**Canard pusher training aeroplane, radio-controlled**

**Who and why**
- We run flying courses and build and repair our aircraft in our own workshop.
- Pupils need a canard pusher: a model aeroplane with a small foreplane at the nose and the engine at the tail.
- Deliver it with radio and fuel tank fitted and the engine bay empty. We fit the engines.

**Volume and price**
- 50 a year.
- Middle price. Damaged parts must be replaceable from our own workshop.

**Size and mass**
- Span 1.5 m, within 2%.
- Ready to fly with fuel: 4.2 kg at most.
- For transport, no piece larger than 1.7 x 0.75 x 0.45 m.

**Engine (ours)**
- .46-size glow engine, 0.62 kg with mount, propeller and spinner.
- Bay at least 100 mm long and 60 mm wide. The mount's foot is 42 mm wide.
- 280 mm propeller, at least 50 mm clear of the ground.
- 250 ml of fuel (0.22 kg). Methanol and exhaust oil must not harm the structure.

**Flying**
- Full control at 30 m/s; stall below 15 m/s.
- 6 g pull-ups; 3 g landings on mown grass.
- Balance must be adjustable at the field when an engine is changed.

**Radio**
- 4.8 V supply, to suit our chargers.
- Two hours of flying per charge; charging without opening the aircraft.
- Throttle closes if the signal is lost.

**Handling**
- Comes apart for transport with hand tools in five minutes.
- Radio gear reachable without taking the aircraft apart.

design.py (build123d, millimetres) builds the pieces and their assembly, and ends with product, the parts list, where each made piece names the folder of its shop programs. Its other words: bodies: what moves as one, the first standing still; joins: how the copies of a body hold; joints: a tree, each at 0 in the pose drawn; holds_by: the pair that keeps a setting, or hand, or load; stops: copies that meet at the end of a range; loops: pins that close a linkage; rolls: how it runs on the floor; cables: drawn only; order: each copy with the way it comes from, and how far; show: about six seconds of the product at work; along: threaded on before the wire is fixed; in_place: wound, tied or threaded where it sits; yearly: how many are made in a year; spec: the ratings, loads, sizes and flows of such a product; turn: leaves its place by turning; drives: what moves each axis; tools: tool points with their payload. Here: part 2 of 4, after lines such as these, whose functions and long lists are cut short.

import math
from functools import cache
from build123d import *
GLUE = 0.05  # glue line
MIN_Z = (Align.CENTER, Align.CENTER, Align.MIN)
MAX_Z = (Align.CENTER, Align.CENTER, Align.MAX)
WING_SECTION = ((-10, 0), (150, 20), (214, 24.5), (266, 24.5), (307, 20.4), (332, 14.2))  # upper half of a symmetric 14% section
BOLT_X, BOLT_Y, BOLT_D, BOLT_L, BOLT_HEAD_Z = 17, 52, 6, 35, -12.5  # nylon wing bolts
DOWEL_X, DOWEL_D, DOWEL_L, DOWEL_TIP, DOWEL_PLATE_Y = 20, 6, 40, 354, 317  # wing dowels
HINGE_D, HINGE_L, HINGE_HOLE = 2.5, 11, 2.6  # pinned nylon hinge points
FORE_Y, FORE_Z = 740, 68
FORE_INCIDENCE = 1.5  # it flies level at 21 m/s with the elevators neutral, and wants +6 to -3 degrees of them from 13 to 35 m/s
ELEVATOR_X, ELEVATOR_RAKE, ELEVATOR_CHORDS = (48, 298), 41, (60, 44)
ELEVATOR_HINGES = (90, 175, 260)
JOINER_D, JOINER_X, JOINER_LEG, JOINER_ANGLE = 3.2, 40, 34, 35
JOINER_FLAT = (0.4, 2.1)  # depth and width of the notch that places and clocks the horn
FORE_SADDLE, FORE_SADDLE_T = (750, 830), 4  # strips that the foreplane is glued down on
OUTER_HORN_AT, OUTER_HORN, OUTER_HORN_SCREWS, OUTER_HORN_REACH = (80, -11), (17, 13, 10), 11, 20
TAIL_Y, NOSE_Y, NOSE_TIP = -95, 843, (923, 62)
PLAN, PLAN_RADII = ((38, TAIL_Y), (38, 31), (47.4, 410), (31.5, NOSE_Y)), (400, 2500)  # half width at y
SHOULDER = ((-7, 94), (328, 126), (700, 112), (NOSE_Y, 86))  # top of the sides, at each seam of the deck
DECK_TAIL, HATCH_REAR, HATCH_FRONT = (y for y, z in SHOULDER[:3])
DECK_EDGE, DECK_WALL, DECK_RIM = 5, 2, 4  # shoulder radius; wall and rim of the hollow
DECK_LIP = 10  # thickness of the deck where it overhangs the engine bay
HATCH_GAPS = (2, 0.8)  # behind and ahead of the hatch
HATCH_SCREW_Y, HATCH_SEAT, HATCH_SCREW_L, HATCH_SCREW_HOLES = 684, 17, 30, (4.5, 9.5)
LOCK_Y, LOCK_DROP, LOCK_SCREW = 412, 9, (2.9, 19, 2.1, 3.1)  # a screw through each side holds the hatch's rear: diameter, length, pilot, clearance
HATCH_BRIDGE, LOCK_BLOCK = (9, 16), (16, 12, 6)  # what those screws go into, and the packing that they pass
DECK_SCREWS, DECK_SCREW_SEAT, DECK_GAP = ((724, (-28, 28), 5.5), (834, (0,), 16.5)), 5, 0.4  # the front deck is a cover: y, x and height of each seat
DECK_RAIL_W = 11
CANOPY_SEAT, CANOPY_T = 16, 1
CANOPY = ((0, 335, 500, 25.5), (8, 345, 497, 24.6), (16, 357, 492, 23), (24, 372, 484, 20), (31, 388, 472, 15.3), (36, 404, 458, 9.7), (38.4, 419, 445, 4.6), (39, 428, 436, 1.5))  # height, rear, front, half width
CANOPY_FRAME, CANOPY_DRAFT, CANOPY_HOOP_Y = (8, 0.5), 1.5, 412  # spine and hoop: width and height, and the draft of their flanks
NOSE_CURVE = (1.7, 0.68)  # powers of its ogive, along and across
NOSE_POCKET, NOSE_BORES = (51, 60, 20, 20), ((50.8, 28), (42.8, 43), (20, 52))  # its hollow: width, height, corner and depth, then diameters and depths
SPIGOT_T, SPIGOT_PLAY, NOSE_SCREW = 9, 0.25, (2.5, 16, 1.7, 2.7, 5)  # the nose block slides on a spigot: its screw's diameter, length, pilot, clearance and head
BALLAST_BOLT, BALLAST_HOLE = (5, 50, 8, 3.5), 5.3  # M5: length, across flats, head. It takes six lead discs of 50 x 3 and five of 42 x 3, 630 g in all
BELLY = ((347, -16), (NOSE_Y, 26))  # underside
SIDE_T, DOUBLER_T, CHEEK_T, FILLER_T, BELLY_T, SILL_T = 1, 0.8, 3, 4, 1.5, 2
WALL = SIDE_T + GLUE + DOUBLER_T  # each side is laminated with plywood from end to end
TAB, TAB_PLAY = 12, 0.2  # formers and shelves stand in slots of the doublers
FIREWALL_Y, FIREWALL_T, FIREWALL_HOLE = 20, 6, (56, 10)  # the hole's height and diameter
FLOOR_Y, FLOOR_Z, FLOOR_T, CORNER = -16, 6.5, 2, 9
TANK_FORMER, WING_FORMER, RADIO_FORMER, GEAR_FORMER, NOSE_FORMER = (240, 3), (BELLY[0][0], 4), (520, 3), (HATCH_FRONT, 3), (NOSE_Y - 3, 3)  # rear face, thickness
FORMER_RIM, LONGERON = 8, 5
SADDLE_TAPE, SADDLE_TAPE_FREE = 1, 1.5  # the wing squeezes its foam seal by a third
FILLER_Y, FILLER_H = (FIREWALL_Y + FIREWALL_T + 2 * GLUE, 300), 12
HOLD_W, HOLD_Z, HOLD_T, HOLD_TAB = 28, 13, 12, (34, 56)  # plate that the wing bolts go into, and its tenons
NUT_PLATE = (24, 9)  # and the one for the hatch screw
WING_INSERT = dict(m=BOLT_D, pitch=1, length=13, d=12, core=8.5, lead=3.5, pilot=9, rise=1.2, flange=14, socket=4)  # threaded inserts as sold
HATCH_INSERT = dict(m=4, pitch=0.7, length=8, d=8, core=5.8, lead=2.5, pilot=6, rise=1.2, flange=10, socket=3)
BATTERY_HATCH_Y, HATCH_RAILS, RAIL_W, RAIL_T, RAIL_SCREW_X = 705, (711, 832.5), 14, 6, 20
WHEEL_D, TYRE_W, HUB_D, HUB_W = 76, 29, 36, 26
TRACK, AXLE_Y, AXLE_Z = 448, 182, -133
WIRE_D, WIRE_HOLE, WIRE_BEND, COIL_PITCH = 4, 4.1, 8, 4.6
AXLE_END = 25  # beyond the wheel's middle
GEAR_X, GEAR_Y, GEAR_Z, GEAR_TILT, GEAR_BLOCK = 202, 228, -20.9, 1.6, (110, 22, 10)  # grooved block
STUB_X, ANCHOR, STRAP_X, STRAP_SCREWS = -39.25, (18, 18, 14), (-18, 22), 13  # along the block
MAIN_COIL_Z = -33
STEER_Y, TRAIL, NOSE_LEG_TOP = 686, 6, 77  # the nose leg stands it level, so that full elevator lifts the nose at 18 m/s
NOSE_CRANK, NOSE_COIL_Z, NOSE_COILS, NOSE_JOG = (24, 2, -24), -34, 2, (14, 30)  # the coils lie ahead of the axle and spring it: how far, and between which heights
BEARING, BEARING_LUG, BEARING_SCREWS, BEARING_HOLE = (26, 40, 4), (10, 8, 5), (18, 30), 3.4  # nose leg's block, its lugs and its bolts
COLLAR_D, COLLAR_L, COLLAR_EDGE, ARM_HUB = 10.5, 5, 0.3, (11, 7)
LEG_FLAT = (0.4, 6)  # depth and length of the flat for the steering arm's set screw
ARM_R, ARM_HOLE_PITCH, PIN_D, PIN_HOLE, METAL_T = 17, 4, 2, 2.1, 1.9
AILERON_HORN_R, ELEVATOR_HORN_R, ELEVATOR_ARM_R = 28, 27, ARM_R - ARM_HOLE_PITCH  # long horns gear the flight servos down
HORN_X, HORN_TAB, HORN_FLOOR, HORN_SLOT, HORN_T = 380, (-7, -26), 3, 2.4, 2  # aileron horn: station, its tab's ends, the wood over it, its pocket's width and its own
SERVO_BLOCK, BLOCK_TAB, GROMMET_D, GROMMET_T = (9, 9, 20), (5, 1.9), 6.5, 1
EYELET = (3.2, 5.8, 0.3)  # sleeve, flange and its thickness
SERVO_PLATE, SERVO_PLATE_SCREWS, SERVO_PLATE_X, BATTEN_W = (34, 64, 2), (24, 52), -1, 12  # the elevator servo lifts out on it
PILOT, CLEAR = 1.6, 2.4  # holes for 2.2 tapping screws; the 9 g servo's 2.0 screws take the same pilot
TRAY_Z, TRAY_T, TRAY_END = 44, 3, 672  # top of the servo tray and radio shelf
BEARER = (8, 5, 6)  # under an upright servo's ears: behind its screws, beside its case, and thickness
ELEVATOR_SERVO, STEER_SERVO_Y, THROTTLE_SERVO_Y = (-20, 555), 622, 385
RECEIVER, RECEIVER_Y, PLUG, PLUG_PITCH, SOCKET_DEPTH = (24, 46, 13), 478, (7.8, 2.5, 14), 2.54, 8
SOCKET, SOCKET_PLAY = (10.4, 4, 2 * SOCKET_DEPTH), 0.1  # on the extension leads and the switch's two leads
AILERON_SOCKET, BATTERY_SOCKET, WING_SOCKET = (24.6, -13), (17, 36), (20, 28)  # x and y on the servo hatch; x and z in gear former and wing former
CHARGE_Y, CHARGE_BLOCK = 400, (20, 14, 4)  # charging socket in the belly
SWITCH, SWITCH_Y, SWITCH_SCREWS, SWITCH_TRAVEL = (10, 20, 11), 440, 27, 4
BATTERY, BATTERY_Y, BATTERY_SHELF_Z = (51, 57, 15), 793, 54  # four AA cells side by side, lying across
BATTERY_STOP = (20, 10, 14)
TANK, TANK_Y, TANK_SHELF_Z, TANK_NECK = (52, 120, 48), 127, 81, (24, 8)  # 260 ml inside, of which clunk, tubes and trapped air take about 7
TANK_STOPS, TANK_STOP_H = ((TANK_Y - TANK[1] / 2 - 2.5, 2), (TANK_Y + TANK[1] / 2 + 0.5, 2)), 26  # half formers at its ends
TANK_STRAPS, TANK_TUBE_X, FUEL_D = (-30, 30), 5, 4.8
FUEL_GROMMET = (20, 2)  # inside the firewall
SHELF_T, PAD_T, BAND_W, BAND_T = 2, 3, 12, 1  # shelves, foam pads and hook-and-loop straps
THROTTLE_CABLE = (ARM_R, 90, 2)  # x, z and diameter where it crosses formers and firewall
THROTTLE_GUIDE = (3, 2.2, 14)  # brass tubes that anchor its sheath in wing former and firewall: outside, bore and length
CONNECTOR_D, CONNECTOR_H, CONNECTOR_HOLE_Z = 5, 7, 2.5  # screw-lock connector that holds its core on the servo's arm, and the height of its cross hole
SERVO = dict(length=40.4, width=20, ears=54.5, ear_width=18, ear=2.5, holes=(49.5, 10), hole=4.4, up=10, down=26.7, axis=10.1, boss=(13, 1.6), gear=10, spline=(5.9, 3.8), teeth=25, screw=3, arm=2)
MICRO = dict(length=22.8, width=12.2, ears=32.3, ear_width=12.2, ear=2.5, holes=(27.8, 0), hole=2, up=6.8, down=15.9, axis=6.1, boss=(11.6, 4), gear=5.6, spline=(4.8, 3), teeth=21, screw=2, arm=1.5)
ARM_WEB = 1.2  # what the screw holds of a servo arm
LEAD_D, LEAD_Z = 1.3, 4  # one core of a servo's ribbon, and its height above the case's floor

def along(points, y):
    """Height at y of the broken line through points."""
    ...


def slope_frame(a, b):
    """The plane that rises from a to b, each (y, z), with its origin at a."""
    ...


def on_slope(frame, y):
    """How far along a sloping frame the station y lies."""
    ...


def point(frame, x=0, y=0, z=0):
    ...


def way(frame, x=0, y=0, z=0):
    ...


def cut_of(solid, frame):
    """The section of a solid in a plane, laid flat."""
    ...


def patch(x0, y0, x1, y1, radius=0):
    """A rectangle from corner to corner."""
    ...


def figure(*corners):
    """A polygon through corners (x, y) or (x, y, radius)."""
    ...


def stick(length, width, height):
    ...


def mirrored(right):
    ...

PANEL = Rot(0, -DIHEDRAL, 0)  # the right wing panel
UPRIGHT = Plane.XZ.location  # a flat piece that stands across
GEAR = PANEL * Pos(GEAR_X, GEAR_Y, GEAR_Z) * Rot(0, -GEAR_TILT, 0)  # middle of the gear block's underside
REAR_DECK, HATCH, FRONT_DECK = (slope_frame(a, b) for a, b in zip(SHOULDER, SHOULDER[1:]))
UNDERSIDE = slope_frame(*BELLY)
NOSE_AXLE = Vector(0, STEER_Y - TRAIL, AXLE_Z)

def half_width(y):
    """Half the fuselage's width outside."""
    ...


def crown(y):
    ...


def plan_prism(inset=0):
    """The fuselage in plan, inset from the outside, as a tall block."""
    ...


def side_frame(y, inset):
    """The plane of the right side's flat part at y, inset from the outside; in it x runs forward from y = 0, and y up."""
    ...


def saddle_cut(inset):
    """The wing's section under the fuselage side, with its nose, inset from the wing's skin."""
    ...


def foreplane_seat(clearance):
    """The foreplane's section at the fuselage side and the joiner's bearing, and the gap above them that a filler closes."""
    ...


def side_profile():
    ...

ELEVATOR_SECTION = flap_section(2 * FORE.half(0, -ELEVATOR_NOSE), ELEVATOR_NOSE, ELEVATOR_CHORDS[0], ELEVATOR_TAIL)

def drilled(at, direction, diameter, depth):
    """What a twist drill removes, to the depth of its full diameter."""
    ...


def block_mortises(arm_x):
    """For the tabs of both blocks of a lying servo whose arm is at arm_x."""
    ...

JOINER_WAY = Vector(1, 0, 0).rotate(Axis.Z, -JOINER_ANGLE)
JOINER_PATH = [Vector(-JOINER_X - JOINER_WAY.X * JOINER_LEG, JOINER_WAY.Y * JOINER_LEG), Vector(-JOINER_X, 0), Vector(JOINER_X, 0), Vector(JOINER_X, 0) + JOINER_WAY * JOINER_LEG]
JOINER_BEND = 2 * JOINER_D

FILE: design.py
def make_elevator():
    (root, tip), (root_chord, tip_chord) = ELEVATOR_X, ELEVATOR_CHORDS
    with BuildPart() as part:
        with BuildSketch(Plane.YZ.offset(root)):
            add(figure(*ELEVATOR_SECTION))
        extrude(amount=tip - root)
        extrude(figure((root, 0), (root, -root_chord), (tip - ELEVATOR_RAKE, -tip_chord), (tip, 0)), amount=10, both=True, mode=Mode.INTERSECT)
        add([drilled((x, 0, 0), (0, -1, 0), HINGE_HOLE, HINGE_L + 0.5) for x in ELEVATOR_HINGES], mode=Mode.SUBTRACT)
        add(drilled(JOINER_PATH[2], JOINER_WAY, JOINER_D + 0.1, JOINER_LEG + 0.5), mode=Mode.SUBTRACT)
        with Locations(*OUTER_HORN_HOLES):
            Cylinder(PIN_HOLE / 2, 20, mode=Mode.SUBTRACT)
    return part.part


OUTER_HORN_HOLES = [(OUTER_HORN_AT[0] + side * OUTER_HORN_SCREWS / 2, OUTER_HORN_AT[1]) for side in (-1, 1)]
OUTER_HORN_FACE = ELEVATOR_SECTION[1][1] + 1.1  # of its plate and its foot, from the chord line


def outer_horn_plate(hole):
    """It lies on the elevator's upper face, with its back parallel to the chord"""
    length, width, end = OUTER_HORN
    with BuildPart() as part:
        with BuildSketch(Plane.XY.offset(OUTER_HORN_FACE)):
            with Locations((0, OUTER_HORN_AT[1])):
                add(figure((-length / 2, -end / 2, 2), (0, -width / 2, 8), (length / 2, -end / 2, 2), (length / 2, end / 2, 2), (0, width / 2, 8), (-length / 2, end / 2, 2)))
                with GridLocations(OUTER_HORN_SCREWS, 0, 2, 1):
                    Circle(hole / 2, mode=Mode.SUBTRACT)
        extrude(amount=-OUTER_HORN_FACE)
        split(bisect_by=Plane(slope_frame(ELEVATOR_SECTION[2], ELEVATOR_SECTION[1])))
    return part.part


def make_outer_horn_plate():
    return outer_horn_plate(PIN_D)  # M2


def make_outer_horn():
    """Drawn upside down. A spare point of attachment, for an owner who runs his pushrods outside."""
    middle, half = OUTER_HORN_AT[1], OUTER_HORN[2] / 2
    with BuildPart() as part:
        add(outer_horn_plate(PIN_HOLE))
        with BuildSketch(Plane.YZ):
            add(figure((middle - half, OUTER_HORN_FACE), (middle + half, OUTER_HORN_FACE), (3.5, OUTER_HORN_REACH, 2), (-3, OUTER_HORN_REACH, 2)))
            with Locations((-1.2, OUTER_HORN_REACH - 3)):
                Circle(PIN_HOLE / 2, mode=Mode.SUBTRACT)
        extrude(amount=HORN_T / 2, both=True)
    return part.part


def wire_path(corners, radius):
    with BuildLine() as path:
        FilletPolyline(*corners, radius=radius) if len(corners) > 2 else Line(*corners)
    return path.wire()


def make_elevator_joiner():
    with BuildPart() as part:
        with BuildSketch(Plane(JOINER_PATH[0], z_dir=JOINER_PATH[1] - JOINER_PATH[0])):
            Circle(JOINER_D / 2)
        sweep(path=wire_path(JOINER_PATH, JOINER_BEND))
        with Locations((ELEVATOR_SERVO[0], JOINER_D / 2, 0)):
            Box(JOINER_FLAT[1], 2 * JOINER_FLAT[0], JOINER_D, mode=Mode.SUBTRACT)
    return part.part


def make_elevator_horn():
    """Its fork fits the joiner's notch, and is brazed there with silver filler."""
    bore = JOINER_D / 2 + GLUE
    with BuildPart() as part:
        with BuildSketch():
            Circle(3.6)
            with Locations(Rot(0, 0, ELEVATOR_LEAN - FORE_INCIDENCE)):
                add(figure((-3.6, 0), (3.6, 0), (2.5, ELEVATOR_HORN_R), (-2.5, ELEVATOR_HORN_R)))
            with Locations(ELEVATOR_EYE):
                Circle(2.5)
                Circle(PIN_HOLE / 2, mode=Mode.SUBTRACT)
            add(figure((-bore, -5), (bore - JOINER_FLAT[0], -5), (bore - JOINER_FLAT[0], bore, 0.5), (-bore, bore, JOINER_D / 2)), mode=Mode.SUBTRACT)
        extrude(amount=METAL_T / 2, both=True)
    return part.part


# ======================================================================== Fuselage
def side_layer(inset, thick, slots=()):
    """One ply of the right side, bent to the plan."""
    seat, gap = foreplane_seat(2 * GLUE)
    with BuildPart() as part:
        with BuildSketch(Plane.YZ):
            add(side_profile())
            add([seat, gap(0), *slots], mode=Mode.SUBTRACT)
            with Locations(tuple(LOCK_AT)[1:]):
                Circle(LOCK_SCREW[3] / 2, mode=Mode.SUBTRACT)
        extrude(amount=60)
        add(plan_prism(inset), mode=Mode.INTERSECT)
        add(plan_prism(inset + thick), mode=Mode.SUBTRACT)
    return part.part


BRIDGE = HATCH * Pos(0, on_slope(HATCH, LOCK_Y), 0) * UPRIGHT
LOCK_AT = point(BRIDGE, half_width(LOCK_Y), -LOCK_DROP)


def make_right_side():
    return side_layer(0, SIDE_T)


def make_left_side():
    return mirrored(make_right_side())


def laid_on_side(y):
    """Shifts an outline drawn in side view into the frame of the side's flat part at y."""
    return Pos(y / Plane(side_frame(y, 0)).x_dir.Y - y, 0)


def make_foreplane_filler():
    """Closes the side above the foreplane."""
    seat, gap = foreplane_seat(2 * GLUE)
    with BuildPart() as part:
        with BuildSketch():
            add(side_profile())
            add(gap(3 * GLUE), mode=Mode.INTERSECT)
            add(seat, mode=Mode.SUBTRACT)
        extrude(amount=(SIDE_T + DOUBLER_T) / 2, both=True)
    return part.part


def make_foreplane_saddle():
    """It stands on the battery shelf, and widens the side's edge under the foreplane."""
    seat, gap = foreplane_seat(2 * GLUE)
    with BuildPart() as part:
        with BuildSketch():
            add(patch(FORE_SADDLE[0], BATTERY_SHELF_Z + SHELF_T + GLUE, FORE_SADDLE[1], FORE_Z))
            add(seat, mode=Mode.SUBTRACT)
        extrude(amount=FORE_SADDLE_T / 2, both=True)
    return part.part


SHELVES = {  # rear, front, underside and thickness
    "tank": (FIREWALL_Y + FIREWALL_T, TANK_FORMER[0], TANK_SHELF_Z, SHELF_T),
    "radio": (sum(WING_FORMER), RADIO_FORMER[0], TRAY_Z - TRAY_T, TRAY_T),
    "servo": (sum(RADIO_FORMER), TRAY_END, TRAY_Z - TRAY_T, TRAY_T),
    "battery": (sum(GEAR_FORMER), NOSE_FORMER[0], BATTERY_SHELF_Z, SHELF_T),
}
FIREWALL = (FIREWALL_Y, FIREWALL_T)


def tabs(start, end):
    """Where the tabs lie on an edge: two on a long one, and one on a short one."""
    shares = (0.25, 0.75) if end - start > 5 * TAB else (0.5,)
    return [(middle - TAB / 2, middle + TAB / 2) for middle in (start + (end - start) * share for share in shares)]


def slot(y0, z0, y1, z1):
    return patch(y0 - TAB_PLAY / 2, z0 - TAB_PLAY / 2, y1 + TAB_PLAY / 2, z1 + TAB_PLAY / 2)


def hold_down_slot():
    return slot(HOLD_TAB[0], HOLD_Z, HOLD_TAB[1], HOLD_Z + HOLD_T)


def make_doubler():
    """It ties engine bay, firewall, wing bolts, wing dowels, nose leg and foreplane together, and its slots place every former and shelf."""
    formers = (FIREWALL, *TANK_STOPS, TANK_FORMER, WING_FORMER, RADIO_FORMER, GEAR_FORMER, NOSE_FORMER)
    upright = [slot(former[0], low, sum(former), high) for former in formers for low, high in tabs(*former_size(former)[1:])]
    level = [slot(start, z, end, z + thick) for rear, front, z, thick in SHELVES.values() for start, end in tabs(rear, front)]
    return side_layer(SIDE_T + GLUE, DOUBLER_T, [*upright, *level, hold_down_slot()])


def make_left_doubler():
    return mirrored(make_doubler())


def make_saddle_filler():
    """Widens the side's edge where the wing bears on it, and carries the hold-down plate in a mortise."""
    with BuildPart() as part:
        with BuildSketch():
            add(saddle_cut(-SADDLE_TAPE).moved(Pos(0, FILLER_H)))
            add(figure((FILLER_Y[0], 0), (BOLT_Y + 2 * HOLD_W, 0), (BOLT_Y + 2 * HOLD_W, HOLD_Z + HOLD_T), (HOLD_TAB[1], HOLD_Z + HOLD_T + 7), (FILLER_Y[0], HOLD_Z + HOLD_T + 7)))
            add(hold_down_slot(), mode=Mode.SUBTRACT)
            add(saddle_cut(-SADDLE_TAPE), mode=Mode.SUBTRACT)
            add(patch(FILLER_Y[0], 0, FILLER_Y[1], 60), mode=Mode.INTERSECT)
        extrude(amount=FILLER_T / 2, both=True)
    return part.part


def make_right_saddle_tape():
    """At its free thickness, so that it stands into the wing by what it is squeezed."""
    with BuildPart() as part:
        with BuildSketch(Plane.YZ):
            add(saddle_cut(-SADDLE_TAPE))
            add(saddle_cut(SADDLE_TAPE_FREE - SADDLE_TAPE), mode=Mode.SUBTRACT)
            add(patch(FIREWALL_Y, 2, WING_SECTION[-2][0] + 16, 60), mode=Mode.INTERSECT)
        extrude(amount=60)
        add(plan_prism(GLUE), mode=Mode.INTERSECT)
        add(plan_prism(WALL + FILLER_T), mode=Mode.SUBTRACT)
    return part.part


def make_left_saddle_tape():
    return mirrored(make_right_saddle_tape())


def make_cheek():
    with BuildPart() as part:
        with BuildSketch():
            add(side_profile())
            add(patch(TAIL_Y - 1, -20, FIREWALL_Y - GLUE, 120), mode=Mode.INTERSECT)
        extrude(amount=CHEEK_T / 2, both=True)
    return part.part


BAY = PLAN[0][0] - WALL - CHEEK_T - 2 * GLUE  # half the engine bay's width
LONGERON_Y = (PLAN[1][1] + 6, HATCH_REAR - 1)


def make_bay_floor():
    with BuildPart() as part:
        with BuildSketch():
            add(patch(-BAY, FLOOR_Y, BAY, FIREWALL_Y - GLUE))
        extrude(amount=FLOOR_T / 2, both=True)
    return part.part


def make_corner_block():
    height = along(SHOULDER, FIREWALL_Y - CORNER) - FLOOR_Z - FLOOR_T - 2 * GLUE
    with BuildPart() as part:
        with BuildSketch():
            add(figure((0, 0), (-CORNER, 0), (0, -CORNER)))
        extrude(amount=height / 2, both=True)
    return part.part


def make_longeron():
    return stick(on_slope(REAR_DECK, LONGERON_Y[1]) - on_slope(REAR_DECK, LONGERON_Y[0]), LONGERON, LONGERON)


def former_size(former):
    """Half width, bottom and top of a former, without its tabs."""
    faces = (former[0], sum(former))
    bottom, top = along(BELLY, faces[1]) + BELLY_T + GLUE, min(along(SHOULDER, y) for y in faces) - GLUE
    if former in TANK_STOPS:
        bottom, top = TANK_SHELF_Z - TANK_STOP_H, TANK_SHELF_Z - GLUE
    bottom = {FIREWALL: FLOOR_Z, TANK_FORMER: WING_SECTION[2][1] + SADDLE_TAPE + FILLER_H + 0.2}.get(former, bottom)
    return min(map(half_width, faces)) - WALL - GLUE, bottom, top - (SILL_T + GLUE) * (former in (WING_FORMER, RADIO_FORMER))


def former_blank(former):
    half, bottom, top = former_size(former)
    with BuildSketch() as sketch:
        add(patch(-half, bottom, half, top))
        add([patch(-half - DOUBLER_T - GLUE, low, half + DOUBLER_T + GLUE, high) for low, high in tabs(bottom, top)])
    return sketch.sketch


def socket_hole(x, z, turn=0):
    with BuildSketch() as sketch:
        with Locations((x, z)):
            Rectangle(SOCKET[0] + SOCKET_PLAY, SOCKET[1] + SOCKET_PLAY, rotation=turn)
    return sketch.sketch


def former_at(former):
    return Pos(0, former[0] + former[1] / 2, 0) * UPRIGHT


def make_firewall():
    with BuildPart() as part:
        with BuildSketch():
            add(former_blank(FIREWALL))
            with Locations((0, FIREWALL_HOLE[0])):
                Circle(FIREWALL_HOLE[1] / 2, mode=Mode.SUBTRACT)  # for the fuel lines
            with Locations(THROTTLE_CABLE[:2]):  # under the deck's overhang
                Circle(THROTTLE_GUIDE[0] / 2 + GLUE, mode=Mode.SUBTRACT)
        extrude(amount=FIREWALL_T / 2, both=True)
    return part.part


def make_fuel_grommet():
    """Its slot grips both fuel lines, and shuts the firewall's hole round them."""
    with BuildPart() as part:
        with BuildSketch():
            Circle(FUEL_GROMMET[0] / 2)
            SlotCenterToCenter(FUEL_D, 0.9 * FUEL_D, mode=Mode.SUBTRACT)
        extrude(amount=FUEL_GROMMET[1] / 2, both=True)
    return part.part


def make_tank_former():
    half, bottom, top = former_size(TANK_FORMER)
    notch = half - LONGERON - GLUE
    with BuildPart() as part:
        with BuildSketch():
            add(former_blank(TANK_FORMER))
            add(patch(FORMER_RIM - half, bottom + FORMER_RIM, half - FORMER_RIM, TANK_SHELF_Z - 4, 8), mode=Mode.SUBTRACT)
            add(patch(FORMER_RIM - half, THROTTLE_CABLE[1] + 6, half - FORMER_RIM, top - 8, 5), mode=Mode.SUBTRACT)
            add([patch(side * notch, top - LONGERON - GLUE, side * 60, 150) for side in (1, -1)], mode=Mode.SUBTRACT)
            with Locations(THROTTLE_CABLE[:2]):
                Circle(THROTTLE_CABLE[2] / 2 + 0.3, mode=Mode.SUBTRACT)
        extrude(amount=TANK_FORMER[1] / 2, both=True)
    return part.part


def tank_stop(former):
    """It hangs from the shelf, and the tank's neck passes its arch."""
    with BuildPart() as part:
        with BuildSketch():
            add(former_blank(former))
            with Locations((0, former_size(former)[1])):
                Circle(TANK_NECK[0] / 2 + 0.5, mode=Mode.SUBTRACT)
        extrude(amount=former[1] / 2, both=True)
    return part.part


def make_rear_tank_stop():
    return tank_stop(TANK_STOPS[0])


def make_front_tank_stop():
    return tank_stop(TANK_STOPS[1])


def two_window_former(former, sill, lower_half):
    """A former of the radio bay: a bar at the height of the tray, and a window above and below it."""
    half, bottom, top = former_size(former)
    with BuildSketch() as sketch:
        add(former_blank(former))
        add(patch(FORMER_RIM - half, TRAY_Z + 4, half - FORMER_RIM, top - FORMER_RIM, 10), mode=Mode.SUBTRACT)
        add(patch(-lower_half, sill, lower_half, TRAY_Z - TRAY_T - 4, 8), mode=Mode.SUBTRACT)
    return sketch.sketch


def make_wing_former():
    with BuildPart() as part:
        with BuildSketch():
            add(two_window_former(WING_FORMER, 13, WING_SOCKET[0] - SOCKET[0]))
            add([socket_hole(side * WING_SOCKET[0], WING_SOCKET[1]) for side in (1, -1)], mode=Mode.SUBTRACT)
            add(figure((ARM_R - 6, TRAY_Z), (ARM_R + 6, TRAY_Z), (ARM_R + 6, THROTTLE_Z + 6, 5), (ARM_R - 6, THROTTLE_Z + 6, 5)))  # lug for the throttle cable
            with Locations((ARM_R, THROTTLE_Z)):
                Circle(THROTTLE_GUIDE[0] / 2 + GLUE, mode=Mode.SUBTRACT)
            with Locations(*[(side * DOWEL_X, point(PANEL, DOWEL_X).Z) for side in (1, -1)]):
                Circle(DOWEL_D / 2 + 0.15, mode=Mode.SUBTRACT)
        extrude(amount=WING_FORMER[1] / 2, both=True)
    return part.part


def make_radio_former():
    half, bottom, top = former_size(RADIO_FORMER)
    with BuildPart() as part:
        extrude(two_window_former(RADIO_FORMER, bottom + 8, half - FORMER_RIM), amount=RADIO_FORMER[1] / 2, both=True)
    return part.part


def make_gear_former():
    half, bottom, top = former_size(GEAR_FORMER)
    with BuildPart() as part:
        with BuildSketch():
            add(former_blank(GEAR_FORMER))
            add(patch(8 - half, BEARING_Z + BEARING[1] / 2 + 4, half - 8, top - FORMER_RIM, 6), mode=Mode.SUBTRACT)
            add(patch(ELEVATOR_SERVO[0] - 3, top - 2 * FORMER_RIM, ELEVATOR_SERVO[0] + 3, top + 1), mode=Mode.SUBTRACT)  # the elevator's pushrod drops in here
            with Locations((0, BEARING_Z)):
                with GridLocations(*BEARING_SCREWS, 2, 2):
                    Circle(BEARING_HOLE / 2, mode=Mode.SUBTRACT)
            add(socket_hole(*BATTERY_SOCKET, 90), mode=Mode.SUBTRACT)
        extrude(amount=GEAR_FORMER[1] / 2, both=True)
    return part.part


def make_nose_former():
    """Its hexagon keeps the ballast bolt from turning."""
    with BuildPart() as part:
        with BuildSketch():
            add(former_blank(NOSE_FORMER))
            with Locations((0, NOSE_MIDDLE)):
                RegularPolygon(BALLAST_BOLT[2] / 2 + GLUE, 6, major_radius=False, mode=Mode.SUBTRACT)
        extrude(amount=NOSE_FORMER[1] / 2, both=True)
    return part.part


def plan_cut(frame, rear, front, inset=WALL + GLUE):
    """The fuselage's plan in a level or sloping frame, from station rear to station front."""
    with BuildSketch() as sketch:
        add(cut_of(plan_prism(inset), frame))
        add(patch(-60, on_slope(frame, rear), 60, on_slope(frame, front)), mode=Mode.INTERSECT)
    return sketch.sketch


def level_cut(rear, front, inset=WALL + GLUE):
    return plan_cut(Location(), rear + GLUE, front - GLUE, inset)


def shelf_blank(name):
    rear, front = SHELVES[name][:2]
    with BuildSketch() as sketch:
        add(level_cut(rear, front))
        add([plan_cut(Location(), start, end, SIDE_T + GLUE) for start, end in tabs(rear, front)])
    return sketch.sketch


def make_hold_down_plate():
    """Tenoned through saddle fillers and doublers, with two legs against the firewall."""
    with BuildPart() as part:
        with BuildSketch():
            add(level_cut(sum(FIREWALL), BOLT_Y + HOLD_W / 2, WALL + FILLER_T + 4 * GLUE))
            add(plan_cut(Location(), *HOLD_TAB, SIDE_T + 2 * GLUE))
            add(patch(-22, 0, 22, BOLT_Y - HOLD_W / 2, 5), mode=Mode.SUBTRACT)
            with Locations((BOLT_X, BOLT_Y), (-BOLT_X, BOLT_Y)):
                Circle(WING_INSERT["pilot"] / 2, mode=Mode.SUBTRACT)
        extrude(amount=HOLD_T / 2, both=True)
    return part.part


def band_slots(width, y):
    """Two slots for a strap round something of that width."""
    return [patch(side * (width / 2 - 0.5), y - BAND_W / 2 - 1, side * (width / 2 + BAND_T + 1.5), y + BAND_W / 2 + 1) for side in (1, -1)]


def make_tank_shelf():
    with BuildPart() as part:
        with BuildSketch():
            add(shelf_blank("tank"))
            add([cut for y in TANK_STRAPS for cut in band_slots(TANK[0], TANK_Y + y)], mode=Mode.SUBTRACT)
            add(patch(-14, TANK_Y + TANK_STRAPS[0] + BAND_W, 14, TANK_Y + TANK_STRAPS[1] - BAND_W, 8), mode=Mode.SUBTRACT)
            add(patch(-22, FIREWALL_Y + 14, 22, TANK_STOPS[0][0] - 3, 8), mode=Mode.SUBTRACT)  # the fuel lines go down here
            add(patch(-26, sum(TANK_STOPS[1]) + 3, 26, TANK_FORMER[0] - 7, 8), mode=Mode.SUBTRACT)  # and come up here
        extrude(amount=SHELF_T / 2, both=True)
    return part.part


def make_battery_shelf():
    with BuildPart() as part:
        with BuildSketch():
            add(shelf_blank("battery"))
            add(band_slots(BATTERY[0], BATTERY_Y), mode=Mode.SUBTRACT)
            add(patch(-24, sum(GEAR_FORMER) + 10, 24, BATTERY_Y - BATTERY[1] / 2 - BATTERY_STOP[1] - 3, 8), mode=Mode.SUBTRACT)
        extrude(amount=SHELF_T / 2, both=True)
    return part.part


def make_battery_stop():
    with BuildPart() as part:
        Box(*BATTERY_STOP, align=MAX_Z)
    return part.part


def servo_window(servo, y):
    """The cut-out for an upright servo with its output at y and its lead aft."""
    middle = y - servo_middle(servo)
    with BuildSketch() as sketch:
        with Locations((0, middle)):
            Rectangle(servo["width"] + 0.5, servo["length"] + 0.5)
        if servo["holes"][1]:
            add(patch(-2.5, middle, 2.5, y - servo["axis"] - 4))  # for the lead
        else:  # its screw stands where a notch would be, so it slides in from the side with its lead below
            add(patch(0, middle - servo["length"] / 2 - 0.25, 25, middle + servo["length"] / 2 + 0.25))
    return sketch.sketch


def upright_holes(servo, y):
    return [(x, y - servo_middle(servo) + along_it) for along_it in (-servo["holes"][0] / 2, servo["holes"][0] / 2) for x in sorted({-servo["holes"][1] / 2, servo["holes"][1] / 2})]


def bearer(servo, y):
    """A frame under the tray that gives an upright servo's screws more wood."""
    behind, beside, thick = BEARER
    with BuildPart() as part:
        with BuildSketch():
            with Locations((0, y - servo_middle(servo))):
                RectangleRounded(servo["width"] + 2 * beside, servo["holes"][0] + 2 * behind, 3)
            add(servo_window(servo, y), mode=Mode.SUBTRACT)
            with Locations(*upright_holes(servo, y)):
                Circle(PILOT / 2, mode=Mode.SUBTRACT)
        extrude(amount=thick / 2, both=True)
    return part.part


def make_steering_servo_bearer():
    return bearer(SERVO, STEER_SERVO_Y)


def make_throttle_servo_bearer():
    return bearer(MICRO, THROTTLE_SERVO_Y)


def make_servo_tray():
    with BuildPart() as part:
        with BuildSketch():
            add(shelf_blank("servo"))
            add(servo_window(SERVO, STEER_SERVO_Y), mode=Mode.SUBTRACT)
            with Locations(*upright_holes(SERVO, STEER_SERVO_Y)):
                Circle(PILOT / 2, mode=Mode.SUBTRACT)
            with Locations(SERVO_PLATE_AT):
                RectangleRounded(SERVO_PLATE[0] - 10, SERVO_PLATE_SCREWS[1] - BATTEN_W - 4, 5, mode=Mode.SUBTRACT)
                with GridLocations(*SERVO_PLATE_SCREWS, 2, 2):
                    Circle(PILOT / 2, mode=Mode.SUBTRACT)
            add([patch(side * 18, STEER_SERVO_Y - 16, side * 30, TRAY_END - 10, 5) for side in (1, -1)], mode=Mode.SUBTRACT)
        extrude(amount=TRAY_T / 2, both=True)
    return part.part


def make_tray_batten():
    """Under the tray, where the servo plate's screws go in."""
    with BuildPart() as part:
        with BuildSketch():
            RectangleRounded(SERVO_PLATE[0], BATTEN_W, 2)
            with GridLocations(SERVO_PLATE_SCREWS[0], 0, 2, 1):
                Circle(PILOT / 2, mode=Mode.SUBTRACT)
        extrude(amount=BEARER[2] / 2, both=True)
    return part.part


def make_servo_plate():
    with BuildPart() as part:
        with BuildSketch():
            RectangleRounded(*SERVO_PLATE[:2], 3)
            with GridLocations(*SERVO_PLATE_SCREWS, 2, 2):
                Circle(CLEAR / 2, mode=Mode.SUBTRACT)
            add(block_mortises(ELEVATOR_SERVO[0] - SERVO_PLATE_X), mode=Mode.SUBTRACT)
        extrude(amount=SERVO_PLATE[2] / 2, both=True)
    return part.part


def make_radio_shelf():
    with BuildPart() as part:
        with BuildSketch():
            add(shelf_blank("radio"))
            add(servo_window(MICRO, THROTTLE_SERVO_Y), mode=Mode.SUBTRACT)
            with Locations(*upright_holes(MICRO, THROTTLE_SERVO_Y)):
                Circle(PILOT / 2, mode=Mode.SUBTRACT)
            add(band_slots(RECEIVER[0], RECEIVER_Y + RECEIVER[1] / 4), mode=Mode.SUBTRACT)
            add(patch(-34, THROTTLE_SERVO_Y + 30, 34, RECEIVER_Y - RECEIVER[1] / 2 - 6, 8), mode=Mode.SUBTRACT)  # the leads come up here
            for rear, front in ((sum(WING_FORMER) + 10, THROTTLE_SERVO_Y + 22), (RECEIVER_Y - RECEIVER[1] / 2 + 2, RADIO_FORMER[0] - 10)):
                add([patch(side * 19, rear, side * 35, front, 6) for side in (1, -1)], mode=Mode.SUBTRACT)
        extrude(amount=TRAY_T / 2, both=True)
    return part.part


def make_hatch_sill():
    """The frame of the top opening, which stiffens the sides' upper edges."""
    with BuildPart() as part:
        with BuildSketch() as sketch:
            add(plan_cut(HATCH, HATCH_REAR + 0.3, HATCH_FRONT - 0.2))
            add(plan_cut(HATCH, sum(WING_FORMER) + 4, HATCH_SCREW_Y - 15, WALL + LOCK_BLOCK[2]), mode=Mode.SUBTRACT)
            fillet(sketch.face().inner_wires()[0].vertices().group_by(Axis.Y)[0] + sketch.face().inner_wires()[0].vertices().group_by(Axis.Y)[-1], 6)
            with Locations((0, on_slope(HATCH, HATCH_SCREW_Y))):
                Circle(HATCH_SCREW_HOLES[0] / 2, mode=Mode.SUBTRACT)
        extrude(amount=SILL_T / 2, both=True)
    return part.part


def make_hatch_nut_plate():
    with BuildPart() as part:
        with BuildSketch():
            RectangleRounded(NUT_PLATE[0], NUT_PLATE[0], 4)
            Circle(HATCH_INSERT["pilot"] / 2, mode=Mode.SUBTRACT)
        extrude(amount=NUT_PLATE[1] / 2, both=True)
    return part.part


def make_lock_block():
    """Packs the side out to the sill's edge."""
    with BuildPart() as part:
        Box(*LOCK_BLOCK)
        Hole(LOCK_SCREW[3] / 2)
    return part.part


def make_charge_block():
    with BuildPart() as part:
        with BuildSketch():
            RectangleRounded(*CHARGE_BLOCK[:2], 2)
            add(socket_hole(0, 0), mode=Mode.SUBTRACT)
        extrude(amount=CHARGE_BLOCK[2] / 2, both=True)
    return part.part

def make_belly():
    with BuildPart() as part:
        with BuildSketch():
            add(plan_cut(UNDERSIDE, BELLY[0][0] + 0.2, BATTERY_HATCH_Y, 0))
            with Locations((0, on_slope(UNDERSIDE, STEER_Y))):
                Circle(WIRE_D / 2 + 1, mode=Mode.SUBTRACT)
            add(socket_hole(0, on_slope(UNDERSIDE, CHARGE_Y)), mode=Mode.SUBTRACT)
            with Locations((0, on_slope(UNDERSIDE, SWITCH_Y))):
                Rectangle(5, 5 + 2 * SWITCH_TRAVEL, mode=Mode.SUBTRACT)
                with GridLocations(0, SWITCH_SCREWS, 1, 2):
                    Circle(CLEAR / 2, mode=Mode.SUBTRACT)
        extrude(amount=BELLY_T / 2, both=True)
    return part.part


def rail_screws(*rails):
    return [(x, on_slope(UNDERSIDE, y)) for y in rails for x in (-RAIL_SCREW_X, RAIL_SCREW_X)]


def make_battery_hatch():
    with BuildPart() as part:
        with BuildSketch():
            add(plan_cut(UNDERSIDE, BATTERY_HATCH_Y + 0.4, NOSE_Y - 0.4, 0))
            with Locations(*rail_screws(*HATCH_RAILS)):
                Circle(CLEAR / 2, mode=Mode.SUBTRACT)
        extrude(amount=BELLY_T / 2, both=True)
    return part.part


def hatch_rail(y):
    with BuildPart() as part:
        with BuildSketch():
            add(plan_cut(UNDERSIDE, y - RAIL_W / 2, y + RAIL_W / 2))
            with Locations(*rail_screws(y)):
                Circle(PILOT / 2, mode=Mode.SUBTRACT)
        extrude(amount=RAIL_T / 2, both=True)
    return part.part


def make_rear_hatch_rail():
    return hatch_rail(HATCH_RAILS[0])


def make_front_hatch_rail():
    return hatch_rail(HATCH_RAILS[1])


def deck_screws(*rows):
    """Where the heads bear, in the front deck's frame."""
    return [(x, on_slope(FRONT_DECK, y), seat) for y, across, seat in rows for x in across]


def deck_rail(row):
    with BuildPart() as part:
        with BuildSketch():
            add(plan_cut(FRONT_DECK, row[0] - DECK_RAIL_W / 2, row[0] + DECK_RAIL_W / 2))
            with Locations(*[screw[:2] for screw in deck_screws(row)]):
                Circle(PILOT / 2, mode=Mode.SUBTRACT)
        extrude(amount=RAIL_T / 2, both=True)
    return part.part


def make_rear_deck_rail():
    return deck_rail(DECK_SCREWS[0])


def make_front_deck_rail():
    return deck_rail(DECK_SCREWS[1])


def arch(half, rise, foot=0):
    """The deck's section: a crown arc that runs into a small radius at each shoulder, over straight sides of that height."""
    inner = half - DECK_EDGE
    radius = (inner ** 2 + rise ** 2 - DECK_EDGE ** 2) / (2 * (rise - DECK_EDGE))
    turn = Vector(inner, radius - rise).normalized()
    with BuildSketch() as sketch:
        with BuildLine():
            x, z = inner + DECK_EDGE * turn.X, DECK_EDGE * turn.Y
            RadiusArc((half, 0), (x, z), -DECK_EDGE)
            ThreePointArc((x, z), (0, rise), (-x, z))
            RadiusArc((-x, z), (-half, 0), -DECK_EDGE)
            Polyline((-half, 0), *([(-half, -foot), (half, -foot)] if foot else []), (half, 0))
        make_face()
    return sketch.sketch


def station(frame, y):
    """The upright plane across the fuselage at y, with its origin on the shoulder line, seen from a deck's frame."""
    return Plane(frame.inverse() * Pos(0, y, along(SHOULDER, y)) * UPRIGHT)


def rise(y):
    return crown(y) - along(SHOULDER, y)


def steps(start, end, pitch):
    count = round((end - start) / pitch)
    return [start + (end - start) * k / count for k in range(count + 1)]


def ramp(y, start, end):
    """0 up to start, 1 from end on, and smooth between."""
    t = min(max((y - start) / (end - start), 0), 1)
    return t * t * (3 - 2 * t)


def deck(frame, rear, front):
    with BuildPart() as part:
        for y in steps(rear, front, 30):
            with BuildSketch(station(frame, y)):
                add(arch(half_width(y), rise(y)))
        loft()
    return part.part


def deck_hollow(frame, rear, front, depth):
    """A dish under a deck, depth(y) deep on the centre line; where that is less than the deck allows, the same arc lies lower."""
    with BuildPart() as part:
        for y in steps(rear, front, 8):
            half, full = half_width(y) - DECK_RIM, rise(y) - DECK_WALL
            radius, drop = (half ** 2 + full ** 2) / (2 * full), full - depth(y)
            foot = math.sqrt(radius ** 2 - (radius - full - 2) ** 2)
            with BuildSketch(station(frame, y)):
                with BuildLine():
                    ThreePointArc((foot, -2 - drop), (0, full - drop), (-foot, -2 - drop))
                    Line((-foot, -2 - drop), (foot, -2 - drop))
                make_face()
        loft()
    return part.part


def dish(rear, front, deepest=lambda y: rise(y) - DECK_WALL):
    """The depth of a hollow that runs out at both ends."""
    return lambda y: (deepest(y) + 0.5) * ramp(y, rear - 4, rear + 32) * ramp(y, front + 4, front - 32) - 1


def rear_deck_shapes():
    """Its outside, the hollow over the tank, and the one over the engine."""
    hollow = (FIREWALL_Y + FIREWALL_T, HATCH_REAR - 2)
    overhang = lambda y: (rise(y) - DECK_LIP + 1) * ramp(y, FIREWALL_Y + 2, DECK_TAIL) - 1
    return deck(REAR_DECK, DECK_TAIL, HATCH_REAR), [deck_hollow(REAR_DECK, *hollow, dish(*hollow)), deck_hollow(REAR_DECK, DECK_TAIL - 4, FIREWALL_Y, overhang)]


def front_deck_shapes():
    hollow = (sum(GEAR_FORMER), DECK_SCREWS[1][0])
    return deck(FRONT_DECK, HATCH_FRONT, NOSE_Y - DECK_GAP), [deck_hollow(FRONT_DECK, *hollow, dish(*hollow))]


def top_hatch_shapes():
    hollow, under_cockpit = (HATCH_REAR + HATCH_GAPS[0] + 2, HATCH_SCREW_Y - 6), CANOPY_SEAT - DECK_WALL
    deepest = lambda y: under_cockpit + (rise(y) - DECK_WALL - under_cockpit) * ramp(y, CANOPY[0][2], CANOPY[0][2] + 36)
    return deck(HATCH, HATCH_REAR + HATCH_GAPS[0], HATCH_FRONT - HATCH_GAPS[1]), [deck_hollow(HATCH, *hollow, dish(*hollow, deepest))]


def dished(outside, hollows):
    with BuildPart() as part:
        add(outside)
        add(hollows, mode=Mode.SUBTRACT)
    return part.part


def make_rear_deck():
    return dished(*rear_deck_shapes())


def make_front_deck():
    with BuildPart() as part:
        add(dished(*front_deck_shapes()))
        with Locations(*deck_screws(*DECK_SCREWS)):
            Cylinder(DECK_SCREW_SEAT / 2, 10, align=MIN_Z, mode=Mode.SUBTRACT)
            Cylinder(CLEAR / 2, 40, mode=Mode.SUBTRACT)
    return part.part


def teardrop(rear, front, half):
    """The canopy in plan: blunt ahead, and drawn out behind."""
    right = [(0.3, 0.05), (0.7, 0.19), (0.96, 0.39), (1, 0.53), (0.86, 0.76), (0.48, 0.935)]
    ring = [(0, 0), *right, (0, 1), *((-x, y) for x, y in right[::-1])]
    spans = [0]
    for a, b in zip(ring, ring[1:] + ring[:1]):
        spans.append(spans[-1] + math.hypot(a[0] - b[0], 4 * (a[1] - b[1])))
    return Face(Wire(Edge.make_spline([Vector(x * half, rear + y * (front - rear)) for x, y in ring], periodic=True, parameters=spans)))


def canopy_form(inset):
    """The canopy's outside, or inset from it, the form that it is drawn over."""
    with BuildPart() as part:
        for height, rear, front, half in CANOPY:
            up = height / CANOPY[-1][0]
            side = inset * math.sqrt(1 - up ** 4)
            with BuildSketch(Plane.XY.offset(height - inset * up ** 2)):
                add(teardrop(rear - HATCH_REAR + side, front - HATCH_REAR - side, half - side))
        loft()
    return part.part


def framed_canopy(inset):
    """The same with its spine and its hoop standing out."""
    width, height = CANOPY_FRAME
    half, hoop = width / 2 - inset, CANOPY_HOOP_Y - HATCH_REAR
    with BuildPart() as frame:
        with BuildSketch(Plane.XY.offset(-1)):
            add([patch(-half, -10, half, 200), patch(-40, hoop - half, 40, hoop + half)])
        extrude(amount=50, taper=CANOPY_DRAFT)
        add(canopy_form(inset - height), mode=Mode.INTERSECT)
    with BuildPart() as part:
        add([canopy_form(inset), frame.part])
    return part.part


def make_canopy():
    with BuildPart() as part:
        add(framed_canopy(0))
        add(framed_canopy(CANOPY_T), mode=Mode.SUBTRACT)
    return part.part


def cockpit():
    """The recess that the canopy stands in."""
    _, rear, front, half = CANOPY[0]
    play = CANOPY_FRAME[1] + 0.4
    return teardrop(rear - HATCH_REAR - play, front - HATCH_REAR + play, half + play)


def make_top_hatch():
    with BuildPart() as part:
        add(dished(*top_hatch_shapes()))
        extrude(cockpit().moved(Pos(0, 0, CANOPY_SEAT)), amount=20, dir=(0, 0, 1), mode=Mode.SUBTRACT)
        with Locations((0, on_slope(HATCH, HATCH_SCREW_Y), HATCH_SEAT)):
            Cylinder(HATCH_SCREW_HOLES[1] / 2, 10, align=MIN_Z, mode=Mode.SUBTRACT)
            Cylinder(HATCH_SCREW_HOLES[0] / 2, 40, mode=Mode.SUBTRACT)
    return part.part


BRIDGE_HALF = half_width(LOCK_Y) - WALL - LOCK_BLOCK[2] - 0.3
LOCK_DEPTH = LOCK_SCREW[1] - (half_width(LOCK_Y) - BRIDGE_HALF) + 1


def hatch_bridge_outline():
    """Its arch is glued into the hatch's hollow, and its two feet hang between the sill's edges."""
    foot = BRIDGE_HALF - LOCK_DEPTH - 3
    with BuildSketch() as sketch:
        add(cut_of(top_hatch_shapes()[1][0], HATCH.inverse() * BRIDGE).moved(Pos(0, -3 * GLUE)))
        add(patch(-BRIDGE_HALF, -HATCH_BRIDGE[1], BRIDGE_HALF, 20), mode=Mode.INTERSECT)
        add(patch(-BRIDGE_HALF, -HATCH_BRIDGE[1], BRIDGE_HALF, -1))
        add(patch(-foot, -40, foot, 2, 8), mode=Mode.SUBTRACT)
    return sketch.sketch


def make_hatch_bridge():
    with BuildPart() as part:
        extrude(hatch_bridge_outline(), amount=HATCH_BRIDGE[0] / 2, both=True)
        add([drilled((side * BRIDGE_HALF, -LOCK_DROP, 0), (-side, 0, 0), LOCK_SCREW[2], LOCK_DEPTH) for side in (1, -1)], mode=Mode.SUBTRACT)
    return part.part


NOSE_MIDDLE = (crown(NOSE_Y) + BELLY[1][1]) / 2
NOSE_BLOCK = Pos(0, NOSE_Y + GLUE, NOSE_MIDDLE) * Rot(-90, 0, 0)  # it stands on its base, with y down


def nose_cone():
    """It starts with the fuselage's section and rounds off toward the tip."""
    half, high, shoulder = half_width(NOSE_Y), crown(NOSE_Y) - NOSE_MIDDLE, SHOULDER[-1][1]
    with BuildSketch() as base:
        add(arch(half, rise(NOSE_Y), shoulder - BELLY[1][1]).moved(Pos(0, shoulder - NOSE_MIDDLE)))
        fillet(base.vertices().group_by(Axis.Y)[0], DECK_EDGE)
    rays = [Vector(half * math.sin(a), high * math.cos(a)) for a in (2 * math.pi * k / 40 for k in range(40))]
    rim = [(base.face() & Edge.make_line((0, 0), ray * 2)).edges()[0].length / ray.length for ray in rays]
    length = NOSE_TIP[0] - NOSE_Y
    with BuildPart() as part:
        rings = []
        for ahead in (length * math.sin(math.radians(angle)) for angle in range(0, 85, 4)):
            size = (1 - (ahead / length) ** NOSE_CURVE[0]) ** NOSE_CURVE[1]
            square, droop = 1 - ramp(ahead, 0, 0.7 * length), (NOSE_MIDDLE - NOSE_TIP[1]) * (1 - size)
            points = [ray * (size * (1 + (full - 1) * square)) for ray, full in zip(rays, rim)]
            rings.append(Face(Wire(Edge.make_spline([Vector(p.X, droop - p.Y, ahead) for p in points], periodic=True, parameters=list(range(41))))))
        loft([*rings, Vertex(0, NOSE_MIDDLE - NOSE_TIP[1], length)])
    return part.part


NOSE_SCREW_AT = Location((0, NOSE_MIDDLE - BELLY[1][1] - 0.6, SPIGOT_T / 2), (-90, 0, 0))  # the top of its head, just under the surface
SPIGOT_SCREW_DEPTH = 9


def make_nose_block():
    """It comes off by one screw from below, to set the balance."""
    _, length, _, clear, head = NOSE_SCREW
    with BuildPart() as part:
        add(nose_cone())
        with BuildSketch():
            RectangleRounded(*NOSE_POCKET[:3])
        extrude(amount=NOSE_POCKET[3], mode=Mode.SUBTRACT)
        for diameter, depth in NOSE_BORES:
            Cylinder(diameter / 2, depth, align=MIN_Z, mode=Mode.SUBTRACT)
        with Locations(NOSE_SCREW_AT):
            Cylinder(clear / 2, length, align=MAX_Z, mode=Mode.SUBTRACT)
            with Locations((0, 0, -head / 2)):
                Cone(0, head / 2 + 1, head / 2 + 1, align=MIN_Z, mode=Mode.SUBTRACT)
    return part.part


def spigot_outline():
    width, height, corner = NOSE_POCKET[:3]
    with BuildSketch() as sketch:
        RectangleRounded(width - 2 * SPIGOT_PLAY, height - 2 * SPIGOT_PLAY, corner - SPIGOT_PLAY)
        Circle(BALLAST_HOLE / 2, mode=Mode.SUBTRACT)
        with PolarLocations(16, 4, 45):
            Circle(6, mode=Mode.SUBTRACT)
    return sketch.sketch


def make_nose_spigot():
    """The weights are clamped against it."""
    with BuildPart() as part:
        extrude(spigot_outline(), amount=SPIGOT_T)
        add(drilled((0, NOSE_POCKET[1] / 2, SPIGOT_T / 2), (0, -1, 0), NOSE_SCREW[2], SPIGOT_SCREW_DEPTH), mode=Mode.SUBTRACT)
    return part.part


# ======================================================================== Undercarriage
def make_gear_block():
    """The leg lies in its groove as a torsion bar, and turns up through the slot."""
    length, width, height = GEAR_BLOCK
    with BuildPart() as part:
        Box(length, width, height, align=MIN_Z)
        with BuildSketch():
            with Locations(((STUB_X + length) / 2, 0)):
                SlotCenterToCenter(length - STUB_X, WIRE_HOLE)
        extrude(amount=WIRE_D, mode=Mode.SUBTRACT)
        with BuildSketch():
            with Locations((STUB_X + WIRE_BEND / 2, 0)):
                SlotCenterToCenter(WIRE_BEND, WIRE_HOLE)
        extrude(amount=height, mode=Mode.SUBTRACT)
        with Locations(*[(x, y) for x in STRAP_X for y in (-STRAP_SCREWS / 2, STRAP_SCREWS / 2)]):
            Cylinder(PILOT / 2, height, align=MIN_Z, mode=Mode.SUBTRACT)
    return part.part


def make_gear_anchor():
    with BuildPart() as part:
        Box(*ANCHOR, align=MIN_Z)
        Cylinder(WIRE_HOLE / 2, ANCHOR[2], align=MIN_Z, mode=Mode.SUBTRACT)
    return part.part


def make_gear_strap():
    with BuildPart() as part:
        with BuildSketch():
            SlotCenterToCenter(STRAP_SCREWS, 7.5, rotation=90)
            with GridLocations(0, STRAP_SCREWS, 1, 2):
                Circle(CLEAR / 2, mode=Mode.SUBTRACT)
        extrude(amount=METAL_T / 2, both=True)
    return part.part


def coil_exit(entry, axle, coils=1):
    """A leg comes straight down to entry, curls aft and leaves toward the axle: how far it turns, and where it leaves."""
    centre = entry - Vector(0, WIRE_BEND, 0)
    aft, down = centre.Y - axle.Y, centre.Z - axle.Z
    rake = math.atan2(aft, down) + math.asin(WIRE_BEND / math.hypot(aft, down))
    turn = 360 * coils + math.degrees(rake)
    return turn, centre + Vector(COIL_PITCH * turn / 360, WIRE_BEND * math.cos(rake), -WIRE_BEND * math.sin(rake))


def main_leg_path():
    """Corners down to the coil, the coil's turn, and corners from there to the axle's end."""
    knee = Vector(TRACK / 2 + HUB_W / 2 + 1 + WIRE_BEND, AXLE_Y, AXLE_Z)
    turn, _ = coil_exit(Vector(0, GEAR_Y, MAIN_COIL_Z), knee)
    entry = Vector(knee.X - COIL_PITCH * turn / 360, GEAR_Y, MAIN_COIL_Z)
    heel, bar = point(GEAR, STUB_X, 0, WIRE_D / 2), way(GEAR, x=1)
    upper = [point(GEAR, STUB_X, 0, GEAR_BLOCK[2] + ANCHOR[2] - 1), heel, heel + bar * ((entry.X - heel.X) / bar.X), entry]
    return upper, turn, [coil_exit(entry, knee)[1], knee, Vector(TRACK / 2 - AXLE_END, AXLE_Y, AXLE_Z)]


def nose_leg_path():
    ahead, high, low = NOSE_CRANK
    entry, knee = Vector(0, STEER_Y + ahead, NOSE_COIL_Z), NOSE_AXLE + Vector(HUB_W / 2 + 1 + WIRE_BEND, 0, 0)
    turn, leaves = coil_exit(entry, knee, NOSE_COILS)
    down = Vector(0, knee.Y - leaves.Y, knee.Z - leaves.Z).normalized()
    jog = [leaves + down * NOSE_JOG[0], Vector(knee.X, leaves.Y, leaves.Z) + down * NOSE_JOG[1]]
    return [Vector(0, STEER_Y, NOSE_LEG_TOP), Vector(0, STEER_Y, high), Vector(0, entry.Y, low), entry], turn, [leaves, *jog, knee, NOSE_AXLE - Vector(HUB_W / 2 + COLLAR_L + 2, 0, 0)]


def leg(upper, turn, lower):
    entry = upper[-1]
    helix = Edge.make_helix(COIL_PITCH, COIL_PITCH * turn / 360, WIRE_BEND, lefthand=True).moved(Plane(entry - Vector(0, WIRE_BEND, 0), (0, 1, 0), (1, 0, 0)).location)
    with BuildPart() as part:
        with BuildSketch(Plane(entry)):
            Circle(WIRE_D / 2)
        sweep(path=helix, is_frenet=True)
        for end, corners in [(part.faces().filter_by(GeomType.PLANE).sort_by_distance(corners[0])[0], corners) for corners in (upper[::-1], lower)]:
            sweep(end, path=wire_path(corners, WIRE_BEND))
    return part.part


def make_right_main_leg():
    return leg(*main_leg_path())


def make_left_main_leg():
    return mirrored(make_right_main_leg())


def make_nose_leg():
    depth, length = LEG_FLAT
    with BuildPart() as part:
        add(leg(*nose_leg_path()))
        with Locations((0, STEER_Y - WIRE_D / 2, ARM_SCREW_Z)):
            Box(WIRE_D, 2 * depth, length, mode=Mode.SUBTRACT)
    return part.part


def make_tyre():
    with BuildPart() as part:
        with BuildSketch(Plane.XZ):
            add(figure((HUB_D / 2, -TYRE_W / 2, 4), (WHEEL_D / 2, -TYRE_W / 2, 14), (WHEEL_D / 2, TYRE_W / 2, 14), (HUB_D / 2, TYRE_W / 2, 4)))
        revolve(axis=Axis.Z)
    return part.part


def make_wheel_hub():
    with BuildPart() as part:
        with BuildSketch(Plane.XZ):
            half = [(WIRE_HOLE / 2, HUB_W / 2), (5, HUB_W / 2), (6, 5), (HUB_D / 2 - 3, 8), (HUB_D / 2 - 2, 11), (HUB_D / 2, 11)]
            add(figure(*half, *((r, -z) for r, z in half[::-1])))
        revolve(axis=Axis.Z)
    return part.part


def make_collar():
    with BuildPart() as part:
        Cylinder(COLLAR_D / 2, COLLAR_L)
        Hole(WIRE_HOLE / 2)
        chamfer(part.edges().filter_by(GeomType.CIRCLE), COLLAR_EDGE)
        Cylinder(1.5, COLLAR_D, rotation=(0, 90, 0), align=MIN_Z, mode=Mode.SUBTRACT)  # M3
    return part.part


def spline_top(servo):
    return servo["up"] + servo["boss"][1] + servo["spline"][1]


def arm_height(servo):
    """From the underside of a servo's ears to the middle of its arm."""
    return spline_top(servo) + ARM_WEB - servo["arm"] / 2


STEER_Z = TRAY_Z + GROMMET_T + arm_height(SERVO)
ARM_SCREW_Z = STEER_Z + SERVO["arm"] / 2 - ARM_HUB[1] / 2
CONNECTOR_SEAT = arm_height(MICRO) + MICRO["arm"] / 2
THROTTLE_Z = TRAY_Z + CONNECTOR_SEAT + CONNECTOR_HOLE_Z
BEARING_Z = STEER_Z + SERVO["arm"] / 2 + 0.1 + BEARING_LUG[1] - BEARING[1] / 2
BEARING_REACH = GEAR_FORMER[0] - STEER_Y


def make_nose_bearing():
    """Two lugs on a base. The steering arm bears under the upper one, and a collar rests on it."""
    width, high, round_end = BEARING_LUG
    with BuildPart() as part:
        Box(*BEARING, align=MIN_Z)
        with GridLocations(0, BEARING[1] - high, 1, 2):
            Box(width, high, BEARING_REACH + round_end, align=MIN_Z)
        with GridLocations(*BEARING_SCREWS, 2, 2):
            Hole(BEARING_HOLE / 2)
        with Locations((0, 0, BEARING_REACH)):
            Cylinder(WIRE_HOLE / 2, 2 * BEARING[1], rotation=(90, 0, 0), mode=Mode.SUBTRACT)
    return part.part


def make_steering_arm():
    hub, high = ARM_HUB
    with BuildPart() as part:
        with BuildSketch() as sketch:
            Circle(hub / 2)
            with Locations((ARM_R / 2, 0)):
                SlotCenterToCenter(ARM_R, 5)
            fillet(sketch.vertices().filter_by_position(Axis.X, 1, hub / 2), 3.5)
        extrude(amount=SERVO["arm"] / 2, both=True)
        with Locations((0, 0, -SERVO["arm"] / 2)):
            Cylinder(hub / 2, high, align=MIN_Z)
        Hole(WIRE_HOLE / 2)
        with Locations((ARM_R, 0)):
            Hole(PIN_HOLE / 2)
        with Locations((0, 0, high / 2 - SERVO["arm"] / 2)):
            Cylinder(1.5, hub, rotation=(-90, 0, 0), align=MIN_Z, mode=Mode.SUBTRACT)  # M3
    return part.part


# ======================================================================== Servos and links
def servo_middle(servo):
    """From the output to the middle of the case, along x; the lead leaves at +x."""
    return servo["axis"] - servo["length"] / 2


def ear_holes(servo):
    return [Pos(servo_middle(servo) + x, y) for x in (-servo["holes"][0] / 2, servo["holes"][0] / 2) for y in sorted({-servo["holes"][1] / 2, servo["holes"][1] / 2})]


def servo_case(servo):
    """Motor, spur gears of about 280:1, potentiometer and driver board are sealed in it."""
    middle, length, width, up, down = servo_middle(servo), servo["length"], servo["width"], servo["up"], servo["down"]
    with BuildPart() as part:
        with BuildSketch(Plane.XY.offset(-down)):
            with Locations((middle, 0)):
                RectangleRounded(length, width, 0.05 * width)
        extrude(amount=up + down)
        with BuildSketch():
            with Locations((middle, 0)):
                RectangleRounded(servo["ears"], servo["ear_width"], 0.08 * width)
            with Locations(*ear_holes(servo)):
                Circle(servo["hole"] / 2, mode=Mode.SUBTRACT)
        extrude(amount=servo["ear"])
        with BuildSketch(Plane.XY.offset(up)):
            Circle(servo["boss"][0] / 2)
            with Locations((-servo["boss"][0] / 2 - 0.15 * servo["gear"], 0)):
                Circle(servo["gear"] / 2)
        extrude(amount=servo["boss"][1])
        with Locations((0, 0, up + servo["boss"][1])):
            Hole(servo["spline"][0] / 2 + 0.2, 2)
        with Locations((servo["axis"], 0, LEAD_Z - down)):
            Box(3, 3 * LEAD_D + 0.6, LEAD_D + 0.6, mode=Mode.SUBTRACT)  # the lead comes out here
    return part.part


def spline(servo, play=0):
    across, teeth = servo["spline"][0], servo["teeth"]
    with BuildSketch() as sketch:
        Circle(across / 2 + play)
        with PolarLocations(across / 2 + 2 * play, teeth):
            Rectangle(0.1 * across + 2 * play, 1.3 * across / teeth - 2 * play, mode=Mode.SUBTRACT)
    return sketch.sketch


def servo_output(servo):
    (across, high), top = servo["spline"], spline_top(servo)
    with BuildPart() as part:
        with Locations((0, 0, top - high - 2)):
            Cylinder(across / 2, 2.4, align=MIN_Z)
        extrude(Pos(0, 0, top) * spline(servo), amount=0.4 - high)
        with Locations((0, 0, top)):
            Hole(servo["screw"] / 2, high + 1)
    return part.part


def servo_arm(servo):
    """A single arm along y."""
    (across, high), seat, top = servo["spline"], spline_top(servo), arm_height(servo) + servo["arm"] / 2
    with BuildPart() as part:
        with BuildSketch(Plane.XY.offset(top)):
            add(figure((-3, 0), (3, 0), (2.5, ARM_R), (-2.5, ARM_R)))
            with Locations((0, ARM_R)):
                Circle(2.5)
            with Locations(*[(0, ARM_R - ARM_HOLE_PITCH * k) for k in range(3)]):
                Circle(PIN_HOLE / 2, mode=Mode.SUBTRACT)
        extrude(amount=-servo["arm"])
        with Locations((0, 0, top)):
            Cylinder(across / 2 + 1.2, top - seat + high - 0.5, align=MAX_Z)
        extrude(Pos(0, 0, seat) * spline(servo, 0.02), amount=-high, mode=Mode.SUBTRACT)
        Hole(servo["screw"] / 2 + 0.1, 2 * top)
    return part.part


def make_servo_case():
    return servo_case(SERVO)


def make_servo_output():
    return servo_output(SERVO)


def make_servo_arm():
    return servo_arm(SERVO)


def make_micro_servo_case():
    return servo_case(MICRO)


def make_micro_servo_output():
    return servo_output(MICRO)


def make_micro_servo_arm():
    return servo_arm(MICRO)


def make_grommet():
    """The eyelet's flange stands into it by what it is squeezed."""
    with BuildPart() as part:
        with Locations((0, 0, -GROMMET_T), (0, 0, SERVO["ear"])):
            Cylinder(GROMMET_D / 2, GROMMET_T, align=MIN_Z)
        Cylinder(SERVO["hole"] / 2, SERVO["ear"], align=MIN_Z)
        Hole(EYELET[0] / 2)
    return part.part


def make_eyelet():
    """The screw clamps through it, not through the rubber."""
    sleeve, flange, thick = EYELET
    with BuildPart() as part:
        Cylinder(flange / 2, thick, align=MIN_Z)
        Cylinder(sleeve / 2, SERVO["ear"] + 2 * GROMMET_T, align=MIN_Z)
        Hole(CLEAR / 2)
    return part.part
